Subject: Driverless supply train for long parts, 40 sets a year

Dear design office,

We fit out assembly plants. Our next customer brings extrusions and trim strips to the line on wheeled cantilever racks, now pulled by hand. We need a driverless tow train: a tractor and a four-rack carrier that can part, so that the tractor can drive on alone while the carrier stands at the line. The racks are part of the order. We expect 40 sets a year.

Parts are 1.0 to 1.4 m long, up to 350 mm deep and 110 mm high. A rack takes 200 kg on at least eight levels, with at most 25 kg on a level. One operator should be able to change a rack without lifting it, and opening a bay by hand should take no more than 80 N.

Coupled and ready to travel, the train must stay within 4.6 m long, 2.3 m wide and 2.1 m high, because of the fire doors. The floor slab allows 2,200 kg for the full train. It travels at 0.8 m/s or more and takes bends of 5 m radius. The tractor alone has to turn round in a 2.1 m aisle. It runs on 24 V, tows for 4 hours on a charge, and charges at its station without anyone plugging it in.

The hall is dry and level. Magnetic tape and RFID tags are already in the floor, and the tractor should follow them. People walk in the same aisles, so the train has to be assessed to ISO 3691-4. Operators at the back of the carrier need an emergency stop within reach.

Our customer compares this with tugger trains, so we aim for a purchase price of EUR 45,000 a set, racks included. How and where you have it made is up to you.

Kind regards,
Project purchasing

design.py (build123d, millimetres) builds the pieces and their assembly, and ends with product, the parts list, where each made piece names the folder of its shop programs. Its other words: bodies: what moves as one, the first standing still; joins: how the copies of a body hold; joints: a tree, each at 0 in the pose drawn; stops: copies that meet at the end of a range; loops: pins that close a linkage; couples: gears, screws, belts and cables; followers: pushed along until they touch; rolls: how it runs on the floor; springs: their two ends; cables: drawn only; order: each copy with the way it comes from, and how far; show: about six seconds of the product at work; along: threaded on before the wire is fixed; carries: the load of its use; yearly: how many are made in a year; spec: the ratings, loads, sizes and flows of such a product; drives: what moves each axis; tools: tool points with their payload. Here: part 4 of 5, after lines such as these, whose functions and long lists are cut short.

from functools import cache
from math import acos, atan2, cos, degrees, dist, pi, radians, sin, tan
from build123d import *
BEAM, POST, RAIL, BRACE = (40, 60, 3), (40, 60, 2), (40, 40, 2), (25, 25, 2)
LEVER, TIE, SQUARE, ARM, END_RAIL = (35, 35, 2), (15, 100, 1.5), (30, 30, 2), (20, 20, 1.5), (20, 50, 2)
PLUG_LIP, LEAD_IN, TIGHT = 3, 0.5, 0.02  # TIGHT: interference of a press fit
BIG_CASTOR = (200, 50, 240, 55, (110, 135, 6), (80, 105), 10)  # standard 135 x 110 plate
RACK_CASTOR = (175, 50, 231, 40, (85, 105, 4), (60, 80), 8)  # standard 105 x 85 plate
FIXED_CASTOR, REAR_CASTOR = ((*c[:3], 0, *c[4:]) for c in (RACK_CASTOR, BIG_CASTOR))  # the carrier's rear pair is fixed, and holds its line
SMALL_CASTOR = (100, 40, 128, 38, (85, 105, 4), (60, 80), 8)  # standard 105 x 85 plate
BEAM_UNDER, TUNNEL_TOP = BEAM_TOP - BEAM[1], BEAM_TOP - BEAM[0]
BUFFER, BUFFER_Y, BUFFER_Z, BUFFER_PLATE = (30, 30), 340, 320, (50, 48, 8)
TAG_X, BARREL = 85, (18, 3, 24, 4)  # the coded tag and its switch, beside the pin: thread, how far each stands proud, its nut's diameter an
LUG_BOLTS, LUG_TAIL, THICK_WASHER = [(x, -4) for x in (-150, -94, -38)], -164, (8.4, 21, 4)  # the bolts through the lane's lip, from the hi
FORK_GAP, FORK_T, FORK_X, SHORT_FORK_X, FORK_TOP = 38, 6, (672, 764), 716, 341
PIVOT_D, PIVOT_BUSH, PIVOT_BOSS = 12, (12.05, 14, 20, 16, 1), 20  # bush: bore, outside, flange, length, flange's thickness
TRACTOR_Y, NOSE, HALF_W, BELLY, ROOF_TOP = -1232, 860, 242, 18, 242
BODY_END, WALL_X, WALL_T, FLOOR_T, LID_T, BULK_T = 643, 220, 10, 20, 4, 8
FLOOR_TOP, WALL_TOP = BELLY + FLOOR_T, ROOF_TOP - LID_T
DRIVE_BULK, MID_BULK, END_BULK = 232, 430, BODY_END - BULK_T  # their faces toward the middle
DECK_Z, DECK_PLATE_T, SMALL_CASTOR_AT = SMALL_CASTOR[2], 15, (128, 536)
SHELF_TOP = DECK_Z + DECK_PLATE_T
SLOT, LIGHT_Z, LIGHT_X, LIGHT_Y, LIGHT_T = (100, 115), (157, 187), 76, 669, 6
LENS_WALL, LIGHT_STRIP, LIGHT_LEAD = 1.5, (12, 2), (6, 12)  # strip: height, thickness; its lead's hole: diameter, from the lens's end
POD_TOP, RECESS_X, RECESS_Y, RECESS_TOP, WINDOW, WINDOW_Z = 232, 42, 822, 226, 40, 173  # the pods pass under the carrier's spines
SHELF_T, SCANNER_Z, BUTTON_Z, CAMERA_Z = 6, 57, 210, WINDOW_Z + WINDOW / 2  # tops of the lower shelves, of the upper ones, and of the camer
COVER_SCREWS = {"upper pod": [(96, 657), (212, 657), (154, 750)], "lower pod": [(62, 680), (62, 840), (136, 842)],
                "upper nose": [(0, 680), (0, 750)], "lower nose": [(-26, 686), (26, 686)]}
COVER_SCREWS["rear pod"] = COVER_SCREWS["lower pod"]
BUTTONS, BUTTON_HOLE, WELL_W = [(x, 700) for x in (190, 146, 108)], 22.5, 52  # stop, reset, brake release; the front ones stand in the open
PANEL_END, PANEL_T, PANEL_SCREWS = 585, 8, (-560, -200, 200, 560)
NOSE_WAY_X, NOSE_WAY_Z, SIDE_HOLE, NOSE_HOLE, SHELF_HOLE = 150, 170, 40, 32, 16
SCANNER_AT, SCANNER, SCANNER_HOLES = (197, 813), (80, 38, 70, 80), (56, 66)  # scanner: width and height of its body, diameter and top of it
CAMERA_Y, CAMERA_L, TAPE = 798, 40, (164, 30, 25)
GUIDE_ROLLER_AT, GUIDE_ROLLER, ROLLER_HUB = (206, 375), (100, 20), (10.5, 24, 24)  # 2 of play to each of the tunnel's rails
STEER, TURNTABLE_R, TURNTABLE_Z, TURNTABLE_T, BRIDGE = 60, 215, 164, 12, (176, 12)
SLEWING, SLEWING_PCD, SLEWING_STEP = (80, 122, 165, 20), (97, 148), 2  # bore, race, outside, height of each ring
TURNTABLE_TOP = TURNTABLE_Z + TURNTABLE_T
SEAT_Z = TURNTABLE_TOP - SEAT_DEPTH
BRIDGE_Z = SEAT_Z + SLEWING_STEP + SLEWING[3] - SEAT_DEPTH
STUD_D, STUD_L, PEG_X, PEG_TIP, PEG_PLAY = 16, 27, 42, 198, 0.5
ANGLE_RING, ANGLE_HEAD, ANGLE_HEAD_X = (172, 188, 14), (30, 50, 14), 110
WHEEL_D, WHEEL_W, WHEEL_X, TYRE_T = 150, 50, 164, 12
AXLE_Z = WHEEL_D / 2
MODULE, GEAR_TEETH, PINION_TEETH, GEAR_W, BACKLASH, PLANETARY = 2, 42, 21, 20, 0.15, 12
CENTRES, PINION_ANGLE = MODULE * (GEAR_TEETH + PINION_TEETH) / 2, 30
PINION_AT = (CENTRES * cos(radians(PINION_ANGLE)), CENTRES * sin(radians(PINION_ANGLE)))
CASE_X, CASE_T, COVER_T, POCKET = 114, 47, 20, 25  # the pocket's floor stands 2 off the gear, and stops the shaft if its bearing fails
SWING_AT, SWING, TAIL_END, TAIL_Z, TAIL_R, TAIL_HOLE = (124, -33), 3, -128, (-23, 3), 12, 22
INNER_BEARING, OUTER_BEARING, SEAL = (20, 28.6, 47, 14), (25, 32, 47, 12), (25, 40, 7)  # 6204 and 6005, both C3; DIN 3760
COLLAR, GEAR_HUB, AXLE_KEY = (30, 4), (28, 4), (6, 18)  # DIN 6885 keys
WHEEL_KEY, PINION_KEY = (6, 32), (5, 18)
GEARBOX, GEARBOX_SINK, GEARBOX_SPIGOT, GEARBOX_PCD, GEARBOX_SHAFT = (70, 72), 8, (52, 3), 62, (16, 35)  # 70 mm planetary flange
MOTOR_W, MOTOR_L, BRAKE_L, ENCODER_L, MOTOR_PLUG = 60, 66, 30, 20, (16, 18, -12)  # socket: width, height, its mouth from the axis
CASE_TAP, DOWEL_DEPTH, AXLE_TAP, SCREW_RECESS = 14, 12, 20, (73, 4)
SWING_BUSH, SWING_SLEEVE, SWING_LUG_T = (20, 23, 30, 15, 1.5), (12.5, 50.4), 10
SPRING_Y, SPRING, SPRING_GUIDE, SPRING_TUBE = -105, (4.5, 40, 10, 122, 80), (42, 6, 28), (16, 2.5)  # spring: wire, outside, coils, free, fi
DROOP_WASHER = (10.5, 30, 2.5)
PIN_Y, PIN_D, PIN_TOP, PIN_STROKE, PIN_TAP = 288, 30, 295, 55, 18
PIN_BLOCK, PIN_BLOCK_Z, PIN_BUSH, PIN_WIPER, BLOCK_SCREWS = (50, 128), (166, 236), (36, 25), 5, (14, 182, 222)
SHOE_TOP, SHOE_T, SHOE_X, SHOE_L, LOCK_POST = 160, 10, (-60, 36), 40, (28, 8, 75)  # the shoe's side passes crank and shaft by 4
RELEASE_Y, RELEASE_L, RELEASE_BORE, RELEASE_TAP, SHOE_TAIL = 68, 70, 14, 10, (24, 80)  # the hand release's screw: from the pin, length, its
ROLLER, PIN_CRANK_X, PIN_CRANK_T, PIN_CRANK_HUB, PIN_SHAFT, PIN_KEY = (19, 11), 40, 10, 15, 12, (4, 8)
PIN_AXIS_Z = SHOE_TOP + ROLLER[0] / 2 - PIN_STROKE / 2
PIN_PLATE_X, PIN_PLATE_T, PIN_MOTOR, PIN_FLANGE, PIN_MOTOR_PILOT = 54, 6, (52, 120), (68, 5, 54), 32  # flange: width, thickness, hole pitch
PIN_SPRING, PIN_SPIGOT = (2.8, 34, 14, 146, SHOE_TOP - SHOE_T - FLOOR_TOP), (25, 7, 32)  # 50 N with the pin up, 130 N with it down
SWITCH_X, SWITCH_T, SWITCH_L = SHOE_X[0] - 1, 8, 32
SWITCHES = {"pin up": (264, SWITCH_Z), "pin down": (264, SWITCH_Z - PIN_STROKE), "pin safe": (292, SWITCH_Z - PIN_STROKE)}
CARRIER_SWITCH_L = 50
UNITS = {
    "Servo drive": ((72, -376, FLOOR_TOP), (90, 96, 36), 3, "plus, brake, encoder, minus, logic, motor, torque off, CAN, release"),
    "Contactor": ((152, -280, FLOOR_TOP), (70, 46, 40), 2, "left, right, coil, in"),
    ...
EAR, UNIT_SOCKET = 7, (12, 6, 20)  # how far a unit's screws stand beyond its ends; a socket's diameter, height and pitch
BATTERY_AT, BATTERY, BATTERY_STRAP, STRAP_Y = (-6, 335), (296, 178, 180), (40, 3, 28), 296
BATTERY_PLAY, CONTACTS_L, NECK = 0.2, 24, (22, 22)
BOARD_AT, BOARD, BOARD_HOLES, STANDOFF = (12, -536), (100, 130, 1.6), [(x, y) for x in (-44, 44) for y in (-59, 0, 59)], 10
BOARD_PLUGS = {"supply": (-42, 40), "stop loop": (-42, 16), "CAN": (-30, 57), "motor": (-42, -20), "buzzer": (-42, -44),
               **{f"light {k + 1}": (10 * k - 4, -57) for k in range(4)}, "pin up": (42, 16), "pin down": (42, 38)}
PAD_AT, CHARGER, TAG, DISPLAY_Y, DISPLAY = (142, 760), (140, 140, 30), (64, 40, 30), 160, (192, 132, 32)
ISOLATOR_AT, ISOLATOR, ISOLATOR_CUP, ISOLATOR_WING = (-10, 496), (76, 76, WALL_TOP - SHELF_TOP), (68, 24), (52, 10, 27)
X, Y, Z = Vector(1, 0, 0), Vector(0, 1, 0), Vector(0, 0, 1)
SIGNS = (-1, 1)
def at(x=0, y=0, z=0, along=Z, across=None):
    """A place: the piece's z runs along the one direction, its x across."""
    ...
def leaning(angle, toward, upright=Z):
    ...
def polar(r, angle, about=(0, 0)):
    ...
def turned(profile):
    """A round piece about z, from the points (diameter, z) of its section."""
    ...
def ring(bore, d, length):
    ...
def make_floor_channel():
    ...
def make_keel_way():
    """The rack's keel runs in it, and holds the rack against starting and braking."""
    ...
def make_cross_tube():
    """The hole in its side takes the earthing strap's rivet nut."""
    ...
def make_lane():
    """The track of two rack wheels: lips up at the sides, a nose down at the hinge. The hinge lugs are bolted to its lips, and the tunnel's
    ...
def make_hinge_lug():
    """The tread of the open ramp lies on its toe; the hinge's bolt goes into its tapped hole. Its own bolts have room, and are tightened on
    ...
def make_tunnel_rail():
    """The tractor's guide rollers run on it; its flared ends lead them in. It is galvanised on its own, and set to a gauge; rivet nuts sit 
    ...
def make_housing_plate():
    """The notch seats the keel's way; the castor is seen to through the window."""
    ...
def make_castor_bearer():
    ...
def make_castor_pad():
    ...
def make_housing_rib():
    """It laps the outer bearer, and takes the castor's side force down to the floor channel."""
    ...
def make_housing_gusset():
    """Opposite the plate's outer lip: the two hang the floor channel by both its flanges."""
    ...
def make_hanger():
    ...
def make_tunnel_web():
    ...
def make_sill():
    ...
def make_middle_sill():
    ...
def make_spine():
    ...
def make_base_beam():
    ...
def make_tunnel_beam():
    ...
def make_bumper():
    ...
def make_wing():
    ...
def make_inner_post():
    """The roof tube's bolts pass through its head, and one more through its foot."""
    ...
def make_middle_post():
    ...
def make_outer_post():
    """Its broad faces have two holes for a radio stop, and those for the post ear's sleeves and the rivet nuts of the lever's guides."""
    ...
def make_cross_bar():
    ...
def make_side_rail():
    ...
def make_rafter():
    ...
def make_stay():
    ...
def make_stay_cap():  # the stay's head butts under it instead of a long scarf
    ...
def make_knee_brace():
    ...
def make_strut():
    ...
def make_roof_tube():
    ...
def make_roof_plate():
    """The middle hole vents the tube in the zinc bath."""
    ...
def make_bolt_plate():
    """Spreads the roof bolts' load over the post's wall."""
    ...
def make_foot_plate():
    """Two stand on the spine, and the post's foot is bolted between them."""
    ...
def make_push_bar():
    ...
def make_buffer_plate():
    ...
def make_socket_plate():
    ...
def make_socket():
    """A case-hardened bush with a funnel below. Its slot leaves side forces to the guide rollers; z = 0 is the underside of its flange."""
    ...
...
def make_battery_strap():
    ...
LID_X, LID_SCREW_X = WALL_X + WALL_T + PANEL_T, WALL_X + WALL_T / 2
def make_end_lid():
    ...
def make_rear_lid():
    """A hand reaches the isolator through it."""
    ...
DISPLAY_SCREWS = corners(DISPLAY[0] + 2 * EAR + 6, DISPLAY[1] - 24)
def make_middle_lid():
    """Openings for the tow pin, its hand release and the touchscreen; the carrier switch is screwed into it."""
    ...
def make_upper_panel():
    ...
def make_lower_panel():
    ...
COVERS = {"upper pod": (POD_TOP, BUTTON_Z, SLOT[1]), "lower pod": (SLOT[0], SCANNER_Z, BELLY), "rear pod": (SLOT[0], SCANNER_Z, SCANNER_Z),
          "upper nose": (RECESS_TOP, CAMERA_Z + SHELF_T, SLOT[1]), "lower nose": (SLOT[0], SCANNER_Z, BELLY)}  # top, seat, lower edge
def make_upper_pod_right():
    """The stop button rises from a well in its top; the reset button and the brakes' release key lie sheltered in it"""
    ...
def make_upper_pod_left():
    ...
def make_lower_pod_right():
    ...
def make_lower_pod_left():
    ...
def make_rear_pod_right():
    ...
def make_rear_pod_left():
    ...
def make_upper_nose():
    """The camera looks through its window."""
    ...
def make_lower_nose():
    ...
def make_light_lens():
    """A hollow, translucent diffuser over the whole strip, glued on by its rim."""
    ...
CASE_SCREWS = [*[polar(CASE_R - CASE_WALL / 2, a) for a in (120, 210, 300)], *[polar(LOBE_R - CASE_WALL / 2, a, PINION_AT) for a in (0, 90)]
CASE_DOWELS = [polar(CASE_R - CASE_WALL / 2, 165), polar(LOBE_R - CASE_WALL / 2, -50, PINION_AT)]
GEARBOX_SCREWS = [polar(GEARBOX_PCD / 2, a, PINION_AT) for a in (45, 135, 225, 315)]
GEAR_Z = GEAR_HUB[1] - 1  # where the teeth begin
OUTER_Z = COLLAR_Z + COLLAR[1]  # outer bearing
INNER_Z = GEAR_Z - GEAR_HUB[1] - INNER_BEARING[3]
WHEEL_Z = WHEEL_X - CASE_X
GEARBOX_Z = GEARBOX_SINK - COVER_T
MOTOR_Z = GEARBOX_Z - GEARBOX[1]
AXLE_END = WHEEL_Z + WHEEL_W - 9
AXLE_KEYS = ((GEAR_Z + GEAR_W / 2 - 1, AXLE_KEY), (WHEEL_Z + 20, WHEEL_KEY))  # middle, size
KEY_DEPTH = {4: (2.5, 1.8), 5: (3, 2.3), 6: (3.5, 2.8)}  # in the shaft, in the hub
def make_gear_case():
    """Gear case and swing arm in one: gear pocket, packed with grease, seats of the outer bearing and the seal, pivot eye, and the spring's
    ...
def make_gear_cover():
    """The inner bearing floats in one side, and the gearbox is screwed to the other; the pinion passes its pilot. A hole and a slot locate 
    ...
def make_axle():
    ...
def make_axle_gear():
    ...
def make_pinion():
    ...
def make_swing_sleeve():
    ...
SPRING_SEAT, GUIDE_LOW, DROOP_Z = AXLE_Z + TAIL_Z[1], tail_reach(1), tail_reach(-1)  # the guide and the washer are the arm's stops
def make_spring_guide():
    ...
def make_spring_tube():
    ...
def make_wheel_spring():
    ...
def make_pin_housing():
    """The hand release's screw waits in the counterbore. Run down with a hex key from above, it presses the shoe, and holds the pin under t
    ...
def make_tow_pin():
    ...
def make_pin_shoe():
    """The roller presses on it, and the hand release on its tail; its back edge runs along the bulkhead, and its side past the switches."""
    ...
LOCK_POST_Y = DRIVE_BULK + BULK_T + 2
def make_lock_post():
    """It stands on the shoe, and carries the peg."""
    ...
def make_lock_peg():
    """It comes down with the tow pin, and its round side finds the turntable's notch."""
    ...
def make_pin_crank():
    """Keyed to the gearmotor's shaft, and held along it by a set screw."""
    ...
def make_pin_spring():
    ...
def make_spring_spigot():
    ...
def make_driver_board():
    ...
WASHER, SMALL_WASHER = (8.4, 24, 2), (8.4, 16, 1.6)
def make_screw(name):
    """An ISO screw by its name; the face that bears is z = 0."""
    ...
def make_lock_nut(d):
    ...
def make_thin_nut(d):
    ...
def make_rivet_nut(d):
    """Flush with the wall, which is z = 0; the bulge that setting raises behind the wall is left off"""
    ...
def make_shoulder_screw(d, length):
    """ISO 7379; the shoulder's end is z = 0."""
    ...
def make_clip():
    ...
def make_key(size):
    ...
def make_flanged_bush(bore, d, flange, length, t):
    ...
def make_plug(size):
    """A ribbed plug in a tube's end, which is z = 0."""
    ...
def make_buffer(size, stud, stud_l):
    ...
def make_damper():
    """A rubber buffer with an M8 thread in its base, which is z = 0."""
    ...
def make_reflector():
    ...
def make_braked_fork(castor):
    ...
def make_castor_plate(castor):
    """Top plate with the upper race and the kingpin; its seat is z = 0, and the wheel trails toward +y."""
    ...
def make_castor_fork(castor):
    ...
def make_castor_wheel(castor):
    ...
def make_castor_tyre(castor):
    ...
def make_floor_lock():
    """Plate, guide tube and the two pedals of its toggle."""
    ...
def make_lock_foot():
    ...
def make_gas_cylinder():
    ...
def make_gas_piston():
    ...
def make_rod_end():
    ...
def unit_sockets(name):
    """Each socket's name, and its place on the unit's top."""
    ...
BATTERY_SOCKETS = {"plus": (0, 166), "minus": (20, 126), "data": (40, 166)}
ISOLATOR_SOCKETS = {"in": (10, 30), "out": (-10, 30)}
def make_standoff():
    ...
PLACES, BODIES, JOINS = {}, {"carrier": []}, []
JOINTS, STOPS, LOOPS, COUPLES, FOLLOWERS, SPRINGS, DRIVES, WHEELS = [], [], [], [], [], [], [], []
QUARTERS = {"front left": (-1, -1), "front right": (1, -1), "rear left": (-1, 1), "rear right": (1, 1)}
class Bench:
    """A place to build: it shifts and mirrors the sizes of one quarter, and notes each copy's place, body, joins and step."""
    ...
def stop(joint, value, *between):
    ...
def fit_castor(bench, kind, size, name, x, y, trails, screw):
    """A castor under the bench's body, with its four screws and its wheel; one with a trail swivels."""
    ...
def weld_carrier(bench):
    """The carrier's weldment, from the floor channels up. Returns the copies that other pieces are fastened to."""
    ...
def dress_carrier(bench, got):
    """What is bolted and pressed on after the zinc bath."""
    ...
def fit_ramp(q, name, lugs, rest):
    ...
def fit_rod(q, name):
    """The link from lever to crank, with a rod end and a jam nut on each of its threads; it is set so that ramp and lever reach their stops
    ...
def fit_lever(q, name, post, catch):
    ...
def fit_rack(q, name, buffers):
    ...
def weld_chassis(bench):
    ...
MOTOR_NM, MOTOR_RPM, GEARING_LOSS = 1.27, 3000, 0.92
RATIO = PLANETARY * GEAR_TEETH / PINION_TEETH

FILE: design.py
def fit_drive(end, side):
    """One drive module: built on the bench, set between its lugs, and sprung against the turntable."""
    arm, wheel, pinion, rotor = (f"{side} {word}" for word in ("swing arm", "wheel", "pinion", "rotor"))
    on = lambda z, c=(0, 0), along=X, turn=0: at(CASE_X + z, c[0], AXLE_Z + c[1], along, leaning(turn, Z, Y))
    mesh = PINION_ANGLE + 180
    key_at = lambda z, d, w, c=(0, 0), turn=0: at(*on(z, polar(d / 2 - KEY_DEPTH[w][0], turn, c)).origin, leaning(turn, Z, Y), X)
    module = end.aside(arm)
    case = module.put("Gear case", on(0))
    outer = [module.note("Outer bearing ring", on(OUTER_Z)), module.note("Outer bearing race", on(OUTER_Z), wheel)]
    module.step(outer, -X)
    for z, s in ((0, -1), (CASE_T, 1)):
        module.put("Swing bush", on(z, SWING_AT, X * s), X * s, press=case)
    module.put("Dowel", [on(-9, c) for c in CASE_DOWELS], -X, press=case)
    shaft = end.aside(wheel)
    axle = shaft.put("Axle", on(0))
    shaft.put("Gear key", key_at(AXLE_KEYS[0][0], 20, 6), Y, press=axle)
    gear = shaft.put("Axle gear", on(GEAR_Z), -X)
    inner = [shaft.note("Inner bearing ring", on(INNER_Z), arm), shaft.note("Inner bearing race", on(INNER_Z))]
    shaft.step(inner, -X)  # pressed on by its inner ring, which holds the gear against the collar
    module.take(f"{side} axle", shaft, -X)  # the outer bearing's inner ring is backed by a sleeve meanwhile
    module.put("Shaft seal", on(CASE_T - SEAL[2] - LEAD_IN), X, press=case)  # below the bore's lead-in
    lid = end.aside(arm)
    lid.put("Gear cover", on(0))
    JOINS.extend([[outer[0], case, "press"], [outer[1], axle, "press"], [inner[1], axle, "press"]])
    gearmotor = [lid.note("Gearbox", on(GEARBOX_Z, PINION_AT)), lid.note("Gearbox carrier", on(GEARBOX_Z, PINION_AT, turn=mesh), pinion),
                 lid.note("Gearbox sun", on(GEARBOX_Z, PINION_AT), rotor), lid.note("Motor stator", on(MOTOR_Z, PINION_AT)), lid.note("Motor rotor", on(MOTOR_Z, PINION_AT), rotor),
                 lid.note("Motor brake", on(MOTOR_Z - MOTOR_L, PINION_AT)), lid.note("Motor encoder", on(MOTOR_Z - MOTOR_L - BRAKE_L, PINION_AT))]
    lid.step(gearmotor, -X)
    lid.screw("Screw M5x16", [on(-SCREW_RECESS[1], c).origin for c in GEARBOX_SCREWS], X)
    lid.put("Pinion key", key_at(GEAR_Z + GEAR_W / 2, GEARBOX_SHAFT[0], 5, PINION_AT, mesh), leaning(mesh, Z, Y), 10, body=pinion, press=gearmotor[1])
    driver = lid.put("Pinion", on(GEAR_Z, PINION_AT, turn=mesh), X, body=pinion, press=gearmotor[1])
    module.take(f"{side} gearmotor", lid, -X)  # the cover goes on with liquid gasket
    module.screw("Screw M5x30", [on(-COVER_T, c).origin for c in CASE_SCREWS], -X, 35)
    module.put("Wheel key", key_at(AXLE_KEYS[1][0], 20, 6), Y, 20, body=wheel, press=axle)
    tyre = module.note("Drive tyre", on(WHEEL_Z + WHEEL_W / 2), wheel)
    module.step([module.note("Drive hub", on(WHEEL_Z), wheel), tyre], X)
    module.put("End washer", on(AXLE_END + 1), X, body=wheel)
    module.screw("Bolt M8x20", [on(AXLE_END + 5).origin], X, body=wheel)
    module.put("Swing sleeve", on((CASE_T - SWING_SLEEVE[1]) / 2, SWING_AT), -X, 55, body=end.body)
    end.take(f"{side} drive module", module, -Z, 170)
    reach = SWING_SLEEVE[1] / 2 + SWING_LUG_T
    end.screw("Bolt M12x90", [on(CASE_T / 2 + reach, SWING_AT).origin], X)
    end.screw("Nut M12", [on(CASE_T / 2 - reach, SWING_AT).origin], -X, 22)
    seat = end.aside()
    guide = seat.put("Spring guide", at(CASE_MID, SPRING_Y, GUIDE_LOW))
    spring = seat.put("Wheel spring", at(CASE_MID, SPRING_Y, SPRING_SEAT), -Z)
    end.take(f"{side} spring", seat, -Y)
    end.put("Spring tube", at(CASE_MID, SPRING_Y, DROOP_Z), -Z)
    washer = end.put("Droop washer", at(CASE_MID, SPRING_Y, DROOP_Z, -Z), -Z)
    end.screw("Screw M10x140", [(CASE_MID, SPRING_Y, DROOP_Z - DROOP_WASHER[2])], -Z, 150)
    end.spring(spring, arm, end.body, (CASE_MID, SPRING_Y, SPRING_SEAT), SPRING[4])
    end.joint(arm, "hinge", end.body, on(CASE_T / 2, SWING_AT).origin, X, range=[-SWING, SWING])
    forward = X * end.signs[0]  # both wheels count the same way
    end.joint(wheel, "hinge", arm, on(OUTER_Z).origin, forward)
    for name, z in ((pinion, GEARBOX_Z), (rotor, MOTOR_Z)):
        end.joint(name, "hinge", arm, on(z, PINION_AT).origin, forward)
    stop(arm, SWING, case, washer)
    stop(arm, -SWING, case, guide)
    COUPLES.append({"follows": pinion, "drive": wheel, "ratio": -GEAR_TEETH / PINION_TEETH, "between": [driver, gear]})
    COUPLES.append({"follows": rotor, "drive": pinion, "ratio": PLANETARY, "between": [gearmotor[2], gearmotor[1]], "unit": True})
    rated = round(MOTOR_NM * RATIO * GEARING_LOSS)  # the peak below is the gearmotor's own; the servo drives are set to cap it at 41, for the gearbox shaft's sake
    DRIVES.append({"joint": wheel, "by": gearmotor[3:5], "rated": rated, "peak": 3 * rated, "speed": 6 * MOTOR_RPM / RATIO, "brake": True})
    WHEELS.append([wheel, tyre])


def fit_steering(bench):
    """The drive unit is built on the bench, and goes up into the chassis as one."""
    unit = bench.aside("steering")
    table = unit.put("Turntable", at(z=TURNTABLE_Z))
    stud = unit.put("Stop stud", at(0, STUD_Y, TURNTABLE_TOP), weld=table)
    sides = {"right": unit.view(), "left": unit.view(-1, -1)}
    for side in sides.values():
        side.put("Swing lug", [at(CASE_MID + s * (SWING_SLEEVE[1] + SWING_LUG_T) / 2, SWING_AT[0], AXLE_Z + SWING_AT[1]) for s in SIGNS], -Z, weld=table)
    unit.step([unit.note("Slewing ring inner", at(z=SEAT_Z)), unit.note("Slewing ring outer", at(z=SEAT_Z + SLEWING_STEP), bench.body)])
    unit.screw("Screw M6x25", [(*c, TURNTABLE_Z) for c in INNER_RING_SCREWS], -Z)
    unit.put("Angle ring", at(z=SEAT_Z), glue=table)
    for name, side in sides.items():
        fit_drive(side, name)
    bench.put("Angle sensor", at(ANGLE_HEAD_X, 0, BRIDGE_Z), -Z)
    bench.screw("Screw M4x20", [(*c, BRIDGE_Z + BRIDGE[1]) for c in SENSOR_SCREWS], Z)
    bench.take("drive unit", unit, -Z, 220)
    bench.screw("Screw M6x25", [(*c, BRIDGE_Z + BRIDGE[1]) for c in OUTER_RING_SCREWS], Z)
    bench.joint("steering", "hinge", bench.body, (0, 0, SEAT_Z + (SLEWING_STEP + SLEWING[3]) / 2), Z, range=[-STEER, STEER])
    for s in SIGNS:
        stop("steering", s * STEER, stud, "Bridge-1")


def fit_pin(end, name):
    pin, crank, (x, *levels) = f"{name} pin", f"{name} pin crank", BLOCK_SCREWS
    end.put("Spring spigot", at(0, PIN_Y, FLOOR_TOP))
    end.screw("Screw M10x50", [(0, PIN_Y, FLOOR_TOP + PIN_SPIGOT[2])], Z)
    spring = end.put("Pin spring", at(0, PIN_Y, FLOOR_TOP))
    module = end.aside()
    housing = module.put("Pin housing", at(0, PIN_Y, PIN_BLOCK_Z[0]))
    wiper = PIN_BLOCK_Z[1] - PIN_WIPER
    module.put("Pin bush", at(0, PIN_Y, PIN_BLOCK_Z[0]), -Z, press=housing)
    module.put("Pin bush", at(0, PIN_Y, wiper - 1 - PIN_BUSH[1]), press=housing)
    module.put("Pin wiper", at(0, PIN_Y, wiper), press=housing)
    module.put("Tow pin", at(0, PIN_Y, SHOE_TOP), -Z, body=pin)
    lock = end.aside(pin)
    shoe = lock.put("Pin shoe", at(0, PIN_Y, SHOE_TOP - SHOE_T / 2))
    post = lock.put("Lock post", at(-PEG_X, LOCK_POST_Y + LOCK_POST[1] / 2, SHOE_TOP), weld=shoe)
    lock.put("Lock peg", at(-PEG_X, LOCK_POST_Y, PEG_Z, -Y), -Y, weld=post)
    module.take(f"{name} pin shoe", lock, -Z)
    module.screw("Bolt M10x25", [(0, PIN_Y, SHOE_TOP - SHOE_T)], -Z, body=pin)
    module.screw("Release screw", [(0, PIN_Y + RELEASE_Y, SHOE_TOP + 1 + RELEASE_L)], Z)
    end.take(f"{name} pin module", module)
    for z, way in zip(levels, (-Z, Z)):  # one row lies under the bridge's tongue, the other over it
        end.screw("Screw M8x25", [(s * x, DRIVE_BULK, z) for s in SIGNS], -Y, path=[Y * -30, way * 220])
    for word, c in SWITCHES.items():
        end.put("Safety switch" if word == "pin safe" else "Pin switch", at(SWITCH_X - 1, *c, -X), path=[X * -45, Z * 200])
    drive, face = end.aside(), at(PIN_PLATE_X + PIN_PLATE_T, PIN_Y, PIN_AXIS_Z, -X, Z)
    motor = [drive.note("Pin motor", face), drive.note("Pin motor shaft", face, crank)]
    drive.step(motor)
    middle = PIN_CRANK_X + PIN_CRANK_T / 2
    drive.put("Crank key", at(middle, PIN_Y, PIN_AXIS_Z + PIN_SHAFT / 2 - KEY_DEPTH[PIN_KEY[0]][0]), Z, 10, body=crank, press=motor[1])
    drive.put("Pin crank", at(PIN_CRANK_X + PIN_CRANK_T, PIN_Y, PIN_AXIS_Z, -X, Z), -X, body=crank)
    drive.screw("Set screw M5x10", [(middle, PIN_Y, PIN_AXIS_Z - PIN_SHAFT / 2 - 10)], -Z, body=crank)
    roller = drive.screw("Cam roller", [(PIN_CRANK_X, PIN_Y, PIN_AXIS_Z + PIN_STROKE / 2)], -X, body=crank)[0]
    end.take(f"{name} pin drive", drive)
    end.screw("Screw M5x12", [(face.origin.X + PIN_FLANGE[1], PIN_Y + u, PIN_AXIS_Z + v) for u, v in PIN_MOTOR_SCREWS], X, 200)
    end.spring(spring, "tractor", pin, (0, PIN_Y, FLOOR_TOP), PIN_SPRING[4])
    end.joint(crank, "hinge", "tractor", face.origin, X)  # it turns one way, and is stopped at each dead centre
    end.joint(pin, "slide", "tractor", (0, PIN_Y, PIN_BLOCK_Z[0]), Z, range=[-PIN_STROKE, 0])
    FOLLOWERS.append({"joint": pin, "between": [shoe, roller], "toward": 1})
    DRIVES.append({"joint": crank, "by": motor, "rated": 8, "peak": 16, "speed": 180})


def fit_nose(end, name):
    """Sensors, buttons and covers of one end."""
    front, left = name == "front", end.view(-1)
    end.step([end.note("Grommet" if k else "Nose grommet", at(k * NOSE_WAY_X, END_BULK, NOSE_WAY_Z, Y)) for k in (-1, 0, 1)], Y, 20)
    end.put("Shelf grommet", at(0, BODY_END + TAPE[1] / 2, SCANNER_Z - SHELF_T), Z, 20)
    end.put("Tape sensor", at(0, BODY_END), Y)
    end.screw("Screw M4x40", [(x, BODY_END + TAPE[1], z) for x, z in TAPE_SCREWS], Y)
    end.put("Scanner", at(*SCANNER_AT, SCANNER_Z))
    end.screw("Screw M4x12", [(*c, SCANNER_Z - SHELF_T) for c in SCANNER_SCREWS], -Z)
    piece, size = ("Tag reader", TAG) if front else ("Charging pad", CHARGER)
    left.put(piece, at(*PAD_AT, SCANNER_Z - SHELF_T), -Z, even="x")
    left.screw("Screw M4x12", [(*c, SCANNER_Z - SHELF_T - 3) for c in ear_screws(PAD_AT, size[0])], -Z)
    end.put("Camera", at(0, CAMERA_Y, CAMERA_Z), Y)
    end.screw("Screw M4x12", [(*c, CAMERA_Z + SHELF_T) for c in CAMERA_SCREWS], Z)
    for side, c, head, nut in ((end, BUTTONS[0], "Stop button", "Stop contacts"), (end, BUTTONS[1], "Reset button", "Ring nut"), (end, BUTTONS[2], "Release key", "Ring nut"),
                               (left, BUTTONS[0], "Antenna", "Ring nut"), *[(left, BUTTONS[2], "Buzzer", "Ring nut")] * front):
        side.put(head, at(*c, BUTTON_Z))
        side.put(nut, at(*c, BUTTON_Z - SHELF_T, -Z), -Z, 40)
    for cover, length in (("lower nose", 50), ("lower pod" if front else "rear pod", 50), ("upper nose", 35), ("upper pod", 30)):
        for side, hand in ((end, " right"), (left, " left")) if "pod" in cover else ((end, ""),):
            shell = end.aside()
            body = shell.put(cover.capitalize() + hand, at())
            if cover == "upper pod":
                corner, light = shell.view(side.hand), at(z=sum(LIGHT_Z) / 2)
                for piece in ("Light strip", "Light lens"):
                    corner.put(piece, light, X + Y, even="z", glue=body)
            end.take(f"{name} {cover}{hand}", shell, path=[Z * 140] if "upper" in cover else [Z * 45, Y * 240])
            side.screw(f"Sunk screw M5x{length}", [(*c, COVERS[cover][0]) for c in COVER_SCREWS[cover]], Z, 60)


def fit_unit(bench, name):
    x, y, z = UNITS[name][0]
    bench.put(name, at(x, y, z))
    bench.screw("Screw M4x12", [(*c, z + 3) for c in unit_screws(name)], Z)


def fit_roller(q, name):
    """A guide roller goes in through the wall's window, and is screwed to the floor."""
    (x, y), body = GUIDE_ROLLER_AT, f"{name} guide roller"
    q.step([q.note("Roller hub", at(x, y, FLOOR_TOP)), q.note("Guide roller", at(x, y, ROLLER_Z), body)], X)
    q.screw("Screw M10x40", [(x, y, FLOOR_TOP + ROLLER_HUB[2])], Z)
    q.joint(body, "hinge", q.body, (x, y, ROLLER_Z), Z)


def build_tractor(bench):
    weld_chassis(bench)
    ends = {"rear": bench.view(), "front": bench.view(-1, -1)}
    for name, (sx, sy) in QUARTERS.items():
        fit_roller(bench.view(sx, sy), name)
    for shift in DRIVE_SHIFT.values():
        fit_unit(bench.view(origin=(shift, 0, 0)), "Servo drive")
    for name in ("Contactor", "Release unit"):
        fit_unit(bench, name)
    fit_pin(ends["front"], "front")
    fit_steering(bench)
    for name, end in ends.items():
        fit_nose(end, name)
    for name, (sx, sy) in QUARTERS.items():
        WHEELS.append(fit_castor(bench, "Tractor", SMALL_CASTOR, f"tractor {name}", sx * SMALL_CASTOR_AT[0], sy * SMALL_CASTOR_AT[1], Y, "Bolt M8x16"))
    for name in (*FRONT_UNITS, *REAR_UNITS):
        fit_unit(bench, name)
    bench.put("Isolator", at(*ISOLATOR_AT, SHELF_TOP))
    bench.screw("Screw M4x12", [(*c, SHELF_TOP + 3) for c in ISOLATOR_SCREWS], Z)
    bench.screw("Standoff", [(*c, SHELF_TOP) for c in BOARD_SCREWS], Z)
    bench.put("Driver board", at(*BOARD_AT, SHELF_TOP + STANDOFF))
    bench.screw("Screw M3x6", [(*c, SHELF_TOP + STANDOFF + BOARD[2]) for c in BOARD_SCREWS], Z)
    bench.put("Battery", at(*BATTERY_AT, FLOOR_TOP), travel=220)
    bench.put("Battery strap", at(BATTERY_AT[0], STRAP_Y, FLOOR_TOP), travel=220)
    bench.screw("Screw M5x12", [(*c, FLOOR_TOP + BATTERY_STRAP[1]) for c in STRAP_SCREWS], Z)
    lid = bench.aside()
    lid.put("Middle lid", at(z=ROOF_TOP))
    lid.put("Touchscreen", at(0, DISPLAY_Y, WALL_TOP), -Z)
    lid.screw("Sunk screw M5x12", [(u, DISPLAY_Y + v, ROOF_TOP) for u, v in DISPLAY_SCREWS], Z)
    lid.put("Carrier switch", at(TAG_X, -PIN_Y, ROOF_TOP + BARREL[1], -Z), -Z)
    bench.take("middle lid", lid)
    for end, piece in zip(ends.values(), ("Rear lid", "End lid")):
        end.put(piece, at(z=ROOF_TOP))
    for end in ends.values():
        end.screw("Sunk screw M5x12", [(LID_SCREW_X, y, ROOF_TOP) for y in LID_ROW], Z)
        for level, z in PANEL_ROWS.items():
            end.put(f"{level.capitalize()} panel", at(LID_X, 0, z, X), X)
            end.screw("Sunk screw M5x16", [(LID_X, y, z) for y in PANEL_SCREWS], X)


TRACTOR_OUT, PIN_DOWN = 1750, {"front pin crank": 180}


def build():
    shop = Bench("carrier")
    got = weld_carrier(shop)
    dress_carrier(shop, got)
    racks = {}
    for name, (sx, sy) in QUARTERS.items():
        q = shop.view(sx, sy)
        fit_lever(q, name, got["outer", sx, sy], got["catch", sx, sy])
        racks[name] = fit_rack(q, name, got["buffer", sx, sy])
        fit_ramp(q, name, got["lugs", sx, sy], got["rest", sx, sy])
        fit_rod(q, name)
    tractor = shop.view(origin=(0, TRACTOR_Y, 0)).aside("tractor")
    build_tractor(tractor)
    shop.take("tractor", tractor, path=[(0, 0, TUNNEL_TOP - PIN_TOP - 4), (0, -TRACTOR_OUT, 0)])
    tractor.joint("tractor", "turn-slide", "carrier", (0, 0, AXLE_Z), -Y, about=[0, 0, 1], range={"slide": [0, TRACTOR_OUT], "turn": [-180, 180]},
                  comes_out=True, lifts_off=True, after={**PIN_DOWN, "tractor.slide": TRACTOR_OUT})
    return shop.steps, racks


ORDER, RACKS = build()


def copies(piece, shape):
    return [place * shape for place in PLACES[piece]]


# ======== Cables. A cable's end is its body, its point in the tractor, and the way it leaves; turn = -1 is the front or left twin

REAR, FRONT = 1, -1
SIDES = {"right": 1, "left": -1}
RED, BLACK, ORANGE, GREEN, GREY = "red rubber", "black rubber", "orange rubber", "green rubber", "grey rubber"

LEADS = {
    "pin motor": ((PIN_PLATE_X + PIN_PLATE_T + PIN_MOTOR[1], PIN_Y, PIN_AXIS_Z), X),
    **{name: ((SWITCH_X - 1 - SWITCH_L, *c), -X) for name, c in SWITCHES.items()},
    "stop": ((*BUTTONS[0], BUTTON_Z - SHELF_T - CONTACTS_L), -Z),
    **{name: ((s * BUTTONS[k][0], BUTTONS[k][1], BUTTON_Z - NECK[1]), -Z) for name, s, k in (("reset", 1, 1), ("key", 1, 2), ("antenna", -1, 0), ("buzzer", -1, 2))},
    "carrier": ((TAG_X, -PIN_Y, ROOF_TOP + BARREL[1] - CARRIER_SWITCH_L), -Z),
    "scanner": ((SCANNER_AT[0] - 25, SCANNER_AT[1] - SCANNER[0] / 2, SCANNER_Z + 15), -Y),
    "camera": ((0, CAMERA_Y - CAMERA_L / 2, WINDOW_Z), -Y),
    "tape": ((0, BODY_END + TAPE[1] / 2, BELLY + 2 + TAPE[2]), Z),
    **{f"light {word}": ((s * HALF_W, LIGHT_Y + LIGHT_LEAD[1], sum(LIGHT_Z) / 2), -X * s) for word, s in (("a", 1), ("b", -1))},
    **{f"isolator {word}": ((ISOLATOR_AT[0] + ISOLATOR[0] / 2 + UNIT_SOCKET[1], ISOLATOR_AT[1] + y, SHELF_TOP + z), X) for word, (y, z) in ISOLATOR_SOCKETS.items()},
    **{f"charger {word}": ((x - PAD_AT[0], PAD_AT[1] - 60, SCANNER_Z - SHELF_T), Z) for word, x in (("plus", -18), ("minus", 0), ("data", 18))},
    "tag": ((-PAD_AT[0], PAD_AT[1] - TAG[1] / 2, SCANNER_Z - SHELF_T - TAG[2] / 2), -Y),
    "screen": ((-70, DISPLAY_Y - DISPLAY[1] / 2, WALL_TOP - 14), -Y),
    "angle": ((ANGLE_HEAD_X, 0, BRIDGE_Z + UNIT_SOCKET[1]), Z),
    **{f"battery {word}": ((BATTERY_AT[0] + BATTERY[0] / 2 + UNIT_SOCKET[1], BATTERY_AT[1] + y, FLOOR_TOP + z), X) for word, (y, z) in BATTERY_SOCKETS.items()},
    **{f"board {name}": ((BOARD_AT[0] + x, BOARD_AT[1] + y, SHELF_TOP + STANDOFF + BOARD[2]), Z) for name, (x, y) in BOARD_PLUGS.items()},
}
MOTOR_SOCKETS = {"motor": MOTOR_L / 2, "brake": MOTOR_L + BRAKE_L / 2, "encoder": MOTOR_L + BRAKE_L + ENCODER_L / 2}


def cable_end(point, way, turn=1, body="tractor"):
    return body, *(Vector(turn * x, turn * y, z) for x, y, z in (point, way))


def lead(name, turn=1):
    return cable_end(*LEADS[name], turn)


def port(unit, name, shift=0):
    seat, (_, _, h), *_ = UNITS[unit]
    return cable_end(Vector(seat) + unit_sockets(unit)[name] + Vector(shift, 0, h), Z)


def drive(side, name):
    return port("Servo drive", name, DRIVE_SHIFT[side])


def servo(side, name):
    point = (CASE_X + MOTOR_Z - MOTOR_SOCKETS[name], PINION_AT[0] - (MOTOR_W + MOTOR_PLUG[0]) / 2, AXLE_Z + PINION_AT[1] + MOTOR_PLUG[2])
    return cable_end(point, Z, SIDES[side], f"{side} swing arm")


def cable(d, finish, a, b, legs):
    """Straight legs with bends of 3.5 diameters. A leg "y-320" runs along y to that place; a bare "y" runs to the far end's.
    A motor's cable turns with the drive unit as far as the turntable, and twists in the bore of the slewing ring; its free run over the bridge gives the slack."""
    corners, r = [a[1]], 3.5 * d
    for leg in legs.split():
        point, k = list(corners[-1]), "xyz".index(leg[0])
        point[k] = float(leg[1:]) if leg[1:] else list(b[1])[k]
        corners.append(Vector(point))
    through, turning = [a], a[0] != "tractor"
    for before, corner, after in zip(corners, corners[1:], corners[2:]):
        u, v = (corner - before).normalized(), (after - corner).normalized()
        turning = turning and corner.Z < TURNTABLE_Z
        for point, way in ((corner - u * r, u), (corner + v * r, v)):
            if min((point - through[-1][1]).length, (point - b[1]).length) > r / 2:
                through.append(("steering" if turning else "tractor", point, way))
    through.append((*b[:2], -b[2]))
    return {"d": d, "finish": finish, "through": [[body, list(point + Y * TRACTOR_Y), list(way)] for body, point, way in through]}


# Battery rail, 24 V, 42 A rated and 62 A for a second, in 10 mm2: battery, 60 A fuse, isolator, the fuse holder's bar, contactor, two servo drives; all returns meet
#   on its second bar. Each drive (25 A, 65 A peak) feeds its motor (21 A), releases its brake (0.5 A) and reads its encoder.
#   The charging pad (30 A) feeds the bar through its own 40 A fuse, behind the isolator, and the battery's management throttles it by CAN.
# Control rail, 24 V 8 A, from the DC converter, which is fed before the contactor: computer (0.9 A, with touchscreen, cameras, tape sensors and tag reader on its
#   powered ports), safety controller (0.8 A, with scanners, radio receiver and angle sensor), both drives' logic (0.4 A), and the driver board (pin motor 2 A, lights 0.5 A, buzzer, and the pin's up and down switches).
# A scanner's trip is a safe stop 1: the drives brake by their motors, and only at rest lose their torque and let their brakes fall; the contactor stays shut.
#   The safety controller picks the scanners' fields by the steering angle, the drives' safe speed and two switches, each with two tested outputs: the carrier switch,
#   which answers only the coded tag beside the socket, and the pin's safety switch, which is on while the pin is right down. The tractor's own narrow field needs the pin
#   down and no tag. Towing needs the tag and the pin up, and has the train's wide field; the pin down under the tag allows only the speed of docking.
#   A raised pin with no tag stops the tractor. A broken lead or a dead switch reads "pin up" or "no tag", so it never gives a towing tractor the narrow field.
# Emergency stop: the two buttons and the radio receiver, whose transmitters stand on the carrier's rear posts and at the stations, and go with the staff. After the same ramp
#   the controller opens the contactor and the pin motor's loop on the board, until a reset button is pressed; the contactor then precharges the drives.
# Recovery: the release unit keeps its own 24 V 1 Ah pack charged from the control rail. The key at either nose switches it to both drives' release inputs, which take the
#   torque off and lift the brakes (1 A, for an hour) with the battery dead or isolated.
# Each lead ends in a latching plug, and the harness is tied into bundles; plugs and ties are left off
# Data: CAN from the computer to the drives, the board, the battery and the charging pad; Ethernet to the safety controller; wireless LAN by the front antenna.
CABLES = [
    cable(7, RED, lead("battery plus"), port("Fuse holder", "battery plus"), "x196 z154 y420 z224 x128 y x z"),
    cable(7, BLACK, lead("battery minus"), port("Fuse holder", "battery minus"), "x208 z214 x y z"),
    cable(7, RED, port("Fuse holder", "main"), lead("isolator in"), "z222 y456 z x128 y x"),
    cable(7, RED, lead("isolator out"), port("Fuse holder", "switched"), "x z222 y z"),
    cable(7, RED, port("Fuse holder", "drives"), port("Contactor", "in"), "z232 x212 y450 x y z"),
    cable(7, RED, port("Contactor", "right"), drive("right", "plus"), "z142 y x z"),
    cable(7, BLACK, port("Fuse holder", "right minus"), drive("right", "minus"), "z216 y450 z166 x196 z222 y z134 x z"),
    cable(7, RED, port("Contactor", "left"), drive("left", "plus"), "z106 y-388 x-48 y-336 x-144 y x z"),
    cable(7, BLACK, port("Fuse holder", "left minus"), drive("left", "minus"), "z226 x-152 y z176 x z"),
    cable(6, RED, lead("charger plus"), port("Fuse holder", "charger plus"), "z168 y z210 x z"),
    cable(6, BLACK, lead("charger minus"), port("Fuse holder", "charger minus"), "z166 y612 x z210 y z"),
    cable(4, RED, port("Fuse holder", "converter plus"), port("DC converter", "plus"), "z216 x y z"),
    cable(4, BLACK, port("Fuse holder", "converter minus"), port("DC converter", "minus"), "z234 x-80 y z206 x z"),
    cable(9, ORANGE, servo("right", "motor"), drive("right", "motor"), "z218 x136 y x z"),
    cable(4, BLACK, servo("right", "brake"), drive("right", "brake"), "z124 x-15 z226 x124 y x z"),
    cable(5, GREEN, servo("right", "encoder"), drive("right", "encoder"), "z140 x-26 z232 x124 y x z"),
    cable(9, ORANGE, servo("left", "motor"), drive("left", "motor"), "z214 x-136 y x z"),
    cable(4, BLACK, servo("left", "brake"), drive("left", "brake"), "z124 x15 z222 x-124 y x z"),
    cable(5, GREEN, servo("left", "encoder"), drive("left", "encoder"), "z140 x26 z212 y-186 x-128 y-318 x z176 y z"),
    cable(5, BLACK, port("DC converter", "computer"), port("Computer", "supply"), "z212 y-480 x-120 y x z"),
    cable(5, BLACK, port("DC converter", "safety"), port("Safety controller", "supply"), "z212 y546 x-196 y x-24 z172 x60 z208 x z"),
    cable(5, BLACK, port("DC converter", "board"), lead("board supply"), "z212 x-188 y-456 z x z190 y z"),
    cable(4, BLACK, port("DC converter", "right"), drive("right", "logic"), "z212 x-164 y-408 x y z"),
    cable(4, BLACK, port("DC converter", "left"), drive("left", "logic"), "z228 y x z"),
    cable(4, GREY, port("Safety controller", "contactor"), port("Contactor", "coil"), "z204 x204 y x z"),
    cable(4, GREY, port("Safety controller", "stop loop"), lead("board stop loop"), "z216 y-492 x y z"),
    cable(4, GREY, port("Safety controller", "right torque"), drive("right", "torque off"), "z216 y-366 x z126 y z"),
    cable(4, GREY, port("Safety controller", "left torque"), drive("left", "torque off"), "z228 x144 y x z"),
    cable(4, GREY, lead("stop", FRONT), port("Safety controller", "front stop"), "z162 x-148 y-600 x z204 y z"),
    cable(3, GREY, lead("reset", FRONT), port("Safety controller", "front reset"), "z166 y-602 z190 x y z"),
    cable(5, GREY, lead("scanner", FRONT), port("Safety controller", "front scanner"), "y-654 x-116 z180 x-152 y-606 x z216 y z"),
    cable(4, GREY, lead("stop", REAR), port("Safety controller", "rear stop"), "z164 x152 y594 x184 z204 y342 z232 y-474 z204 x y z"),
    cable(3, GREY, lead("reset", REAR), port("Safety controller", "rear reset"), "z174 y452 z232 y-530 x y z"),
    cable(5, GREY, lead("scanner", REAR), port("Safety controller", "rear scanner"), "y708 x120 z170 x y588 x192 y456 z228 y x z"),
    cable(4, GREY, port("Radio receiver", "contacts"), port("Safety controller", "radio"), "z234 x140 y x68 z206 x z"),
    cable(3, BLACK, lead("antenna", REAR), port("Radio receiver", "antenna"), "z168 x-154 y z192 x z"),
    cable(4, GREY, lead("pin safe", FRONT), port("Safety controller", "pin"), "x y-420 z210 y z"),
    cable(4, GREY, lead("carrier"), port("Safety controller", "carrier"), "z178 x z226 y z"),
    cable(4, BLACK, port("DC converter", "release"), port("Release unit", "supply"), "z194 x-202 z226 y-260 z94 y x z"),
    cable(3, BLACK, port("Release unit", "right"), drive("right", "release"), "z90 y-332 x y z"),
    cable(3, BLACK, port("Release unit", "left"), drive("left", "release"), "z94 y-332 x y z"),
    cable(3, GREY, lead("key", FRONT), port("Release unit", "front key"), "z166 x-160 y-592 z202 y-316 z90 y x z"),
    cable(3, GREY, lead("key", REAR), port("Release unit", "rear key"), "z168 x148 y452 x-184 z208 y z94 x z"),
    cable(4, GREY, lead("angle"), port("Safety controller", "angle"), "z222 y-222 z182 x188 z210 y x z"),
    cable(4, GREEN, port("Computer", "Ethernet"), port("Safety controller", "Ethernet"), "z204 y-594 x y z"),
    cable(4, GREEN, port("Computer", "board CAN"), lead("board CAN"), "z208 x y z"),
    cable(4, GREEN, port("Computer", "right CAN"), drive("right", "CAN"), "z222 x148 y z120 x z"),
    cable(4, GREEN, port("Computer", "left CAN"), drive("left", "CAN"), "z234 x-124 y x z"),
    cable(4, GREEN, port("Computer", "battery"), lead("battery data"), "z206 y-384 z178 x176 z232 y z x"),
    cable(4, GREEN, port("Computer", "charger"), lead("charger data"), "z218 x-180 y624 z180 x-152 y x z"),
    cable(4, GREY, port("Computer", "tag"), lead("tag", FRONT), "z208 y-624 x z178 y-684 z y"),
    cable(5, GREY, port("Computer", "screen"), lead("screen"), "z x-144 y96 z188 x-108 z y60 x y"),
    cable(3, BLACK, port("Computer", "antenna"), lead("antenna", FRONT), "z202 y-630 x156 z168 y x z"),
    cable(4, GREY, lead("camera", FRONT), port("Computer", "front camera"), "y z210 x z"),
    cable(4, GREY, lead("tape", FRONT), port("Computer", "front tape"), "z168 y-594 x z204 y z"),
    cable(4, GREY, lead("camera", REAR), port("Computer", "rear camera"), "y564 z224 x-160 y x z"),
    cable(4, GREY, lead("tape", REAR), port("Computer", "rear tape"), "z162 y618 x-128 z218 x-164 y x z"),
    cable(4, BLACK, lead("pin motor", FRONT), lead("board motor"), "x-208 z204 x-124 y x z"),
    cable(3, GREY, lead("pin up", FRONT), lead("board pin up"), "x124 z202 y x z"),
    cable(3, GREY, lead("pin down", FRONT), lead("board pin down"), "x128 z206 y x z"),
    cable(3, BLACK, lead("buzzer", FRONT), lead("board buzzer"), "z160 x148 z182 y x z"),
    cable(3, BLACK, lead("light a", REAR), lead("board light 1"), "x162 y592 z212 x204 y-560 x z168 y z"),
    cable(3, BLACK, lead("light b", FRONT), lead("board light 2"), "x160 y z194 x z"),
    cable(3, BLACK, lead("light b", REAR), lead("board light 3"), "x-180 y708 x-140 y558 z232 y-564 x z190 y z"),
    cable(3, BLACK, lead("light a", FRONT), lead("board light 4"), "x-140 y-618 z194 x y z"),
]


if __name__ == "__main__":
    assembly = Compound(children=[
        *copies("Keel", make_keel()),  # Keel
        *copies("Cross tube", make_cross_tube()),  # Cross tube
        *copies("Lane", make_lane()),  # Lane
        *copies("Hinge lug", make_hinge_lug()),  # Hinge lug
        *copies("Hinge sleeve", make_hinge_sleeve()),  # Hinge sleeve
        *copies("Locating sleeve", make_locating_sleeve()),  # Locating sleeve
        *copies("Pad sleeve", make_pad_sleeve()),  # Pad sleeve
        *copies("Housing plate", make_housing_plate()),  # Housing plate
        *copies("Castor bearer", make_castor_bearer()),  # Castor bearer
        *copies("Castor pad", make_castor_pad()),  # Castor pad
        *copies("Hanger", make_hanger()),  # Hanger
        *copies("Tunnel web", make_tunnel_web()),  # Tunnel web
        *copies("Sill", make_sill()),  # Sill
        *copies("Middle sill", make_middle_sill()),  # Middle sill
        *copies("Spine", make_spine()),  # Spine
        *copies("Base beam", make_base_beam()),  # Base beam
        *copies("Tunnel beam", make_tunnel_beam()),  # Tunnel beam
        *copies("Bumper", make_bumper()),  # Bumper
        *copies("Wing", make_wing()),  # Wing
        *copies("Inner post", make_inner_post()),  # Inner post
        *copies("Middle post", make_middle_post()),  # Middle post
        *copies("Outer post", make_outer_post()),  # Outer post
        *copies("Cross bar", make_cross_bar()),  # Cross bar
        *copies("Side rail", make_side_rail()),  # Side rail
        *copies("Rafter", make_rafter()),  # Rafter
        *copies("Stay", make_stay()),  # Stay
        *copies("Stay cap", make_stay_cap()),  # Stay cap
        *copies("Knee brace", make_knee_brace()),  # Knee brace
        *copies("Strut", make_strut()),  # Strut
        *copies("Roof tube", make_roof_tube()),  # Roof tube
        *copies("Roof plate", make_roof_plate()),  # Roof plate
        *copies("Bolt plate", make_bolt_plate()),  # Bolt plate
        *copies("Foot plate", make_foot_plate()),  # Foot plate
        *copies("Push bar", make_push_bar()),  # Push bar
        *copies("Buffer plate", make_buffer_plate()),  # Buffer plate
        *copies("Socket plate", make_socket_plate()),  # Socket plate
        *copies("Lock seat", make_lock_seat()),  # Lock seat
        *copies("Ramp tie", make_ramp_tie()),  # Ramp tie
        *copies("Ramp skid", make_ramp_skid()),  # Ramp skid
        *copies("Ramp skid left", make_ramp_skid_left()),  # Ramp skid left
        *copies("Reflector guard", make_reflector_guard()),  # Reflector guard
        *copies("Guide foot right", make_guide_foot_right()),  # Guide foot right
        *copies("Guide foot left", make_guide_foot_left()),  # Guide foot left
        *copies("Guide blade right", make_guide_blade_right()),  # Guide blade right
        *copies("Guide blade left", make_guide_blade_left()),  # Guide blade left
        *copies("Crank spacer", make_crank_spacer()),  # Crank spacer
        *copies("Rest bracket", make_rest_bracket()),  # Rest bracket
        *copies("Lever fork", make_lever_fork()),  # Lever fork
        *copies("Short fork", make_short_fork()),  # Short fork
        *copies("Lever", make_lever()),  # Lever
        *copies("Pivot boss", make_pivot_boss()),  # Pivot boss
        *copies("Lever sleeve", make_lever_sleeve()),  # Lever sleeve
        *copies("Post sleeve", make_post_sleeve()),  # Post sleeve
        *copies("Rod ear", make_rod_ear()),  # Rod ear
        *copies("Spring ear", make_spring_ear()),  # Spring ear
        *copies("Post ear", make_post_ear()),  # Post ear
        *copies("Ear boss", make_ear_boss()),  # Ear boss
        *copies("Lever guide", make_lever_guide()),  # Lever guide
        *copies("Spring lug", make_spring_lug()),  # Spring lug
        *copies("Handle block", make_handle_block()),  # Handle block
        *copies("Link rod", make_link_rod()),  # Link rod
        *copies("Latch hook", make_latch_hook()),  # Latch hook
        *copies("Latch stud", make_latch_stud()),  # Latch stud
        *copies("Latch pin", make_latch_pin()),  # Latch pin
        *copies("Castor strip", make_castor_strip()),  # Castor strip
        *copies("Rack deck", make_rack_deck()),  # Rack deck
        *copies("End rail", make_end_rail()),  # End rail
        *copies("Battery strap", make_battery_strap()),  # Battery strap
        *copies("Spring tube", make_spring_tube()),  # Spring tube
        *copies("Spring spigot", make_spring_spigot()),  # Spring spigot
        *copies("Pin shoe", make_pin_shoe()),  # Pin shoe
        *copies("Lock post", make_lock_post()),  # Lock post
        *copies("Lock peg", make_lock_peg()),  # Lock peg
        *copies("Pin crank", make_pin_crank()),  # Pin crank
        *copies("Floor channel", make_floor_channel()),  # Floor channel
        *copies("Keel way", make_keel_way()),  # Keel way
        *copies("Tunnel rail", make_tunnel_rail()),  # Tunnel rail
        *copies("Ramp cheek", make_ramp_cheek()),  # Ramp cheek
        *copies("Inner tread", make_inner_tread()),  # Inner tread
        *copies("Outer tread", make_outer_tread()),  # Outer tread
        *copies("Inner tread left", make_inner_tread_left()),  # Inner tread left
        *copies("Outer tread left", make_outer_tread_left()),  # Outer tread left
        *copies("Rack side", make_rack_side()),  # Rack side
        *copies("Rack rung", make_rack_rung()),  # Rack rung
        *copies("Upright", make_upright()),  # Upright
        *copies("Top tie", make_top_tie()),  # Top tie
        *copies("Arm", make_arm()),  # Arm
        *copies("Ramp crank", make_ramp_crank()),  # Ramp crank
        *copies("Loop handle", make_loop_handle()),  # Loop handle
        *copies("Floor plate", make_floor_plate()),  # Floor plate
        *copies("Battery floor", make_battery_floor()),  # Battery floor
        *copies("Side wall", make_side_wall()),  # Side wall
        *copies("Drive bulkhead", make_drive_bulkhead()),  # Drive bulkhead
        *copies("Middle bulkhead", make_middle_bulkhead()),  # Middle bulkhead
        *copies("End bulkhead", make_end_bulkhead()),  # End bulkhead
        *copies("Battery deck", make_battery_deck()),  # Battery deck
        *copies("Control deck", make_control_deck()),  # Control deck
        *copies("Bridge", make_bridge()),  # Bridge
        *copies("Turntable", make_turntable()),  # Turntable
        *copies("Stop stud", make_stop_stud()),  # Stop stud
        *copies("Swing lug", make_swing_lug()),  # Swing lug
        *copies("Motor plate", make_motor_plate()),  # Motor plate
        *copies("Switch plate", make_switch_plate()),  # Switch plate
        *copies("Scanner shelf", make_scanner_shelf()),  # Scanner shelf
        *copies("Rubbing shelf", make_rubbing_shelf()),  # Rubbing shelf
        *copies("Camera shelf", make_camera_shelf()),  # Camera shelf
        *copies("Button shelf", make_button_shelf()),  # Button shelf
        *copies("Nose shelf", make_nose_shelf()),  # Nose shelf
        *copies("End lid", make_end_lid()),  # End lid
        *copies("Rear lid", make_rear_lid()),  # Rear lid
        *copies("Middle lid", make_middle_lid()),  # Middle lid
        *copies("Upper panel", make_upper_panel()),  # Upper panel
        *copies("Lower panel", make_lower_panel()),  # Lower panel
        *copies("Upper pod right", make_upper_pod_right()),  # Upper pod right
        *copies("Upper pod left", make_upper_pod_left()),  # Upper pod left
        *copies("Lower pod right", make_lower_pod_right()),  # Lower pod right
        *copies("Lower pod left", make_lower_pod_left()),  # Lower pod left
        *copies("Rear pod right", make_rear_pod_right()),  # Rear pod right
        *copies("Rear pod left", make_rear_pod_left()),  # Rear pod left
        *copies("Upper nose", make_upper_nose()),  # Upper nose
        *copies("Lower nose", make_lower_nose()),  # Lower nose
        *copies("Light lens", make_light_lens()),  # Light lens
        *copies("Sign", make_sign()),  # Sign
        *copies("Rest block", make_rest_block()),  # Rest block
        *copies("Tip strip", make_tip_strip()),  # Tip strip
        *copies("End pad", make_end_pad()),  # End pad
        *copies("Earthing strap", make_earthing_strap()),  # Earthing strap
        *copies("Gear case", make_gear_case()),  # Gear case
        *copies("Gear cover", make_gear_cover()),  # Gear cover
        *copies("Pin housing", make_pin_housing()),  # Pin housing
        *copies("Axle", make_axle()),  # Axle
        *copies("Axle gear", make_axle_gear()),  # Axle gear
        *copies("Pinion", make_pinion()),  # Pinion
        *copies("Swing sleeve", make_swing_sleeve()),  # Swing sleeve
        *copies("Socket", make_socket()),  # Socket
        *copies("Tow pin", make_tow_pin()),  # Tow pin
        *copies("Spring guide", make_spring_guide()),  # Spring guide
        *copies("Wheel spring", make_wheel_spring()),  # Wheel spring
        *copies("Pin spring", make_pin_spring()),  # Pin spring
        *copies("Latch spring", make_latch_spring()),  # Latch spring
        *copies("Driver board", make_driver_board()),  # Driver board
        *copies("Housing rib", make_housing_rib()),  # Housing rib
        *copies("Housing gusset", make_housing_gusset()),  # Housing gusset
        *copies("Bolt M8x12", make_screw("ISO4017 M8x12")),  # Bolt M8x12
        *copies("Bolt M8x16", make_screw("ISO4017 M8x16")),  # Bolt M8x16
        *copies("Bolt M8x20", make_screw("ISO4017 M8x20")),  # Bolt M8x20
        *copies("Bolt M8x25", make_screw("ISO4017 M8x25")),  # Bolt M8x25
        *copies("Bolt M8x30", make_screw("ISO4017 M8x30")),  # Bolt M8x30
        *copies("Bolt M8x45", make_screw("ISO4017 M8x45")),  # Bolt M8x45
        *copies("Bolt M8x55", make_screw("ISO4017 M8x55")),  # Bolt M8x55
        *copies("Bolt M8x60", make_screw("ISO4017 M8x60")),  # Bolt M8x60
        *copies("Bolt M8x70", make_screw("ISO4017 M8x70")),  # Bolt M8x70
        *copies("Bolt M8x90", make_screw("ISO4017 M8x90")),  # Bolt M8x90
        *copies("Bolt M10x16", make_screw("ISO4017 M10x16")),  # Bolt M10x16
        *copies("Bolt M10x25", make_screw("ISO4017 M10x25")),  # Bolt M10x25
        *copies("Bolt M12x90", make_screw("ISO4017 M12x90")),  # Bolt M12x90
        *copies("Bolt M6x120", make_screw("ISO4017 M6x120")),  # Bolt M6x120
        *copies("Screw M3x6", make_screw("ISO4762 M3x6")),  # Screw M3x6
        *copies("Screw M4x12", make_screw("ISO4762 M4x12")),  # Screw M4x12
        *copies("Screw M4x20", make_screw("ISO4762 M4x20")),  # Screw M4x20
        *copies("Screw M4x40", make_screw("ISO4762 M4x40")),  # Screw M4x40
        *copies("Screw M5x12", make_screw("ISO4762 M5x12")),  # Screw M5x12
        *copies("Screw M5x16", make_screw("ISO4762 M5x16")),  # Screw M5x16
        *copies("Screw M5x30", make_screw("ISO4762 M5x30")),  # Screw M5x30
        *copies("Screw M6x20", make_screw("ISO4762 M6x20")),  # Screw M6x20
        *copies("Screw M6x25", make_screw("ISO4762 M6x25")),  # Screw M6x25
        *copies("Screw M8x25", make_screw("ISO4762 M8x25")),  # Screw M8x25
        *copies("Screw M10x40", make_screw("ISO4762 M10x40")),  # Screw M10x40
        *copies("Screw M10x50", make_screw("ISO4762 M10x50")),  # Screw M10x50
        *copies("Screw M10x140", make_screw("ISO4762 M10x140")),  # Screw M10x140
        *copies("Button screw M6x10", make_screw("ISO7380 M6x10")),  # Button screw M6x10
        *copies("Button screw M6x16", make_screw("ISO7380 M6x16")),  # Button screw M6x16
        *copies("Sunk screw M5x12", make_screw("ISO10642 M5x12")),  # Sunk screw M5x12
        *copies("Sunk screw M5x16", make_screw("ISO10642 M5x16")),  # Sunk screw M5x16
        *copies("Sunk screw M5x30", make_screw("ISO10642 M5x30")),  # Sunk screw M5x30
        *copies("Sunk screw M5x35", make_screw("ISO10642 M5x35")),  # Sunk screw M5x35
        *copies("Sunk screw M5x50", make_screw("ISO10642 M5x50")),  # Sunk screw M5x50
        *copies("Set screw M5x10", make_screw("ISO4026 M5x10")),  # Set screw M5x10
        *copies("Release screw", make_screw(f"ISO4762 M8x{RELEASE_L}")),  # Release screw
        *copies("Nut M6", make_lock_nut(6)),  # Nut M6
        *copies("Nut M8", make_lock_nut(8)),  # Nut M8
        *copies("Nut M10", make_lock_nut(10)),  # Nut M10
        *copies("Nut M12", make_lock_nut(12)),  # Nut M12
        *copies("Jam nut", make_thin_nut(10)),  # Jam nut
        *copies("Rivet nut M5", make_rivet_nut(5)),  # Rivet nut M5
        *copies("Rivet nut M6", make_rivet_nut(6)),  # Rivet nut M6
        *copies("Rivet nut M8", make_rivet_nut(8)),  # Rivet nut M8
        *copies("Pivot screw", make_shoulder_screw(PIVOT_D, FORK_GAP + 2 * FORK_T)),  # Pivot screw
        *copies("Eye screw", make_shoulder_screw(10, 16)),  # Eye screw
        *copies("Crank screw", make_shoulder_screw(10, 25)),  # Crank screw
        *copies("Clip", make_clip()),  # Clip
        *copies("Dowel", turned([(0, 0), (5, 0), (5, 20), (0, 20)])),  # Dowel
        *copies("Standoff", make_standoff()),  # Standoff
        *copies("Washer", ring(*WASHER)),  # Washer
        *copies("Small washer", ring(*SMALL_WASHER)),  # Small washer
        *copies("Thick washer", ring(*THICK_WASHER)),  # Thick washer
        *copies("End washer", ring(8.4, 30, 4)),  # End washer
        *copies("Droop washer", ring(*DROOP_WASHER)),  # Droop washer
        *copies("Gear key", make_key(AXLE_KEY)),  # Gear key
        *copies("Wheel key", make_key(WHEEL_KEY)),  # Wheel key
        *copies("Pinion key", make_key(PINION_KEY)),  # Pinion key
        *copies("Crank key", make_key(PIN_KEY)),  # Crank key
        *copies("Arm plug", make_plug(ARM)),  # Arm plug
        *copies("Square plug", make_plug(RAIL)),  # Square plug
        *copies("Post plug", make_plug(POST)),  # Post plug
        *copies("Beam plug", make_plug(BEAM)),  # Beam plug
        *copies("Lever plug", make_plug(LEVER)),  # Lever plug
        *copies("Rack buffer", make_buffer(BUFFER, 8, 10)),  # Rack buffer
        *copies("Lever damper", make_damper()),  # Lever damper
        *copies("Reflector", make_reflector()),  # Reflector
        *copies("Lever bush", make_flanged_bush(*PIVOT_BUSH)),  # Lever bush
        *copies("Swing bush", make_flanged_bush(*SWING_BUSH)),  # Swing bush
        *copies("Rod end", make_rod_end()),  # Rod end
        *copies("Gas cylinder", make_gas_cylinder()),  # Gas cylinder
        *copies("Gas piston", make_gas_piston()),  # Gas piston
        *copies("Floor lock", make_floor_lock()),  # Floor lock
        *copies("Lock foot", make_lock_foot()),  # Lock foot
        *copies("Carrier castor plate", make_castor_plate(BIG_CASTOR)),  # Carrier castor plate
        *copies("Carrier castor fork", make_castor_fork(BIG_CASTOR)),  # Carrier castor fork
        *copies("Carrier castor wheel", make_castor_wheel(BIG_CASTOR)),  # Carrier castor wheel
        *copies("Carrier castor tyre", make_castor_tyre(BIG_CASTOR)),  # Carrier castor tyre
        *copies("Rack castor plate", make_castor_plate(RACK_CASTOR)),  # Rack castor plate

        *copies("Rack castor fork", make_castor_fork(RACK_CASTOR)),  # Rack castor fork
        *copies("Rack castor wheel", make_castor_wheel(RACK_CASTOR)),  # Rack castor wheel
        *copies("Rack castor tyre", make_castor_tyre(RACK_CASTOR)),  # Rack castor tyre
        *copies("Tractor castor plate", make_castor_plate(SMALL_CASTOR)),  # Tractor castor plate
        *copies("Tractor castor fork", make_castor_fork(SMALL_CASTOR)),  # Tractor castor fork
        *copies("Tractor castor wheel", make_castor_wheel(SMALL_CASTOR)),  # Tractor castor wheel
        *copies("Tractor castor tyre", make_castor_tyre(SMALL_CASTOR)),  # Tractor castor tyre
        *copies("Fixed castor fork", make_braked_fork(FIXED_CASTOR)),  # Fixed castor fork
        *copies("Fixed castor wheel", make_castor_wheel(FIXED_CASTOR)),  # Fixed castor wheel
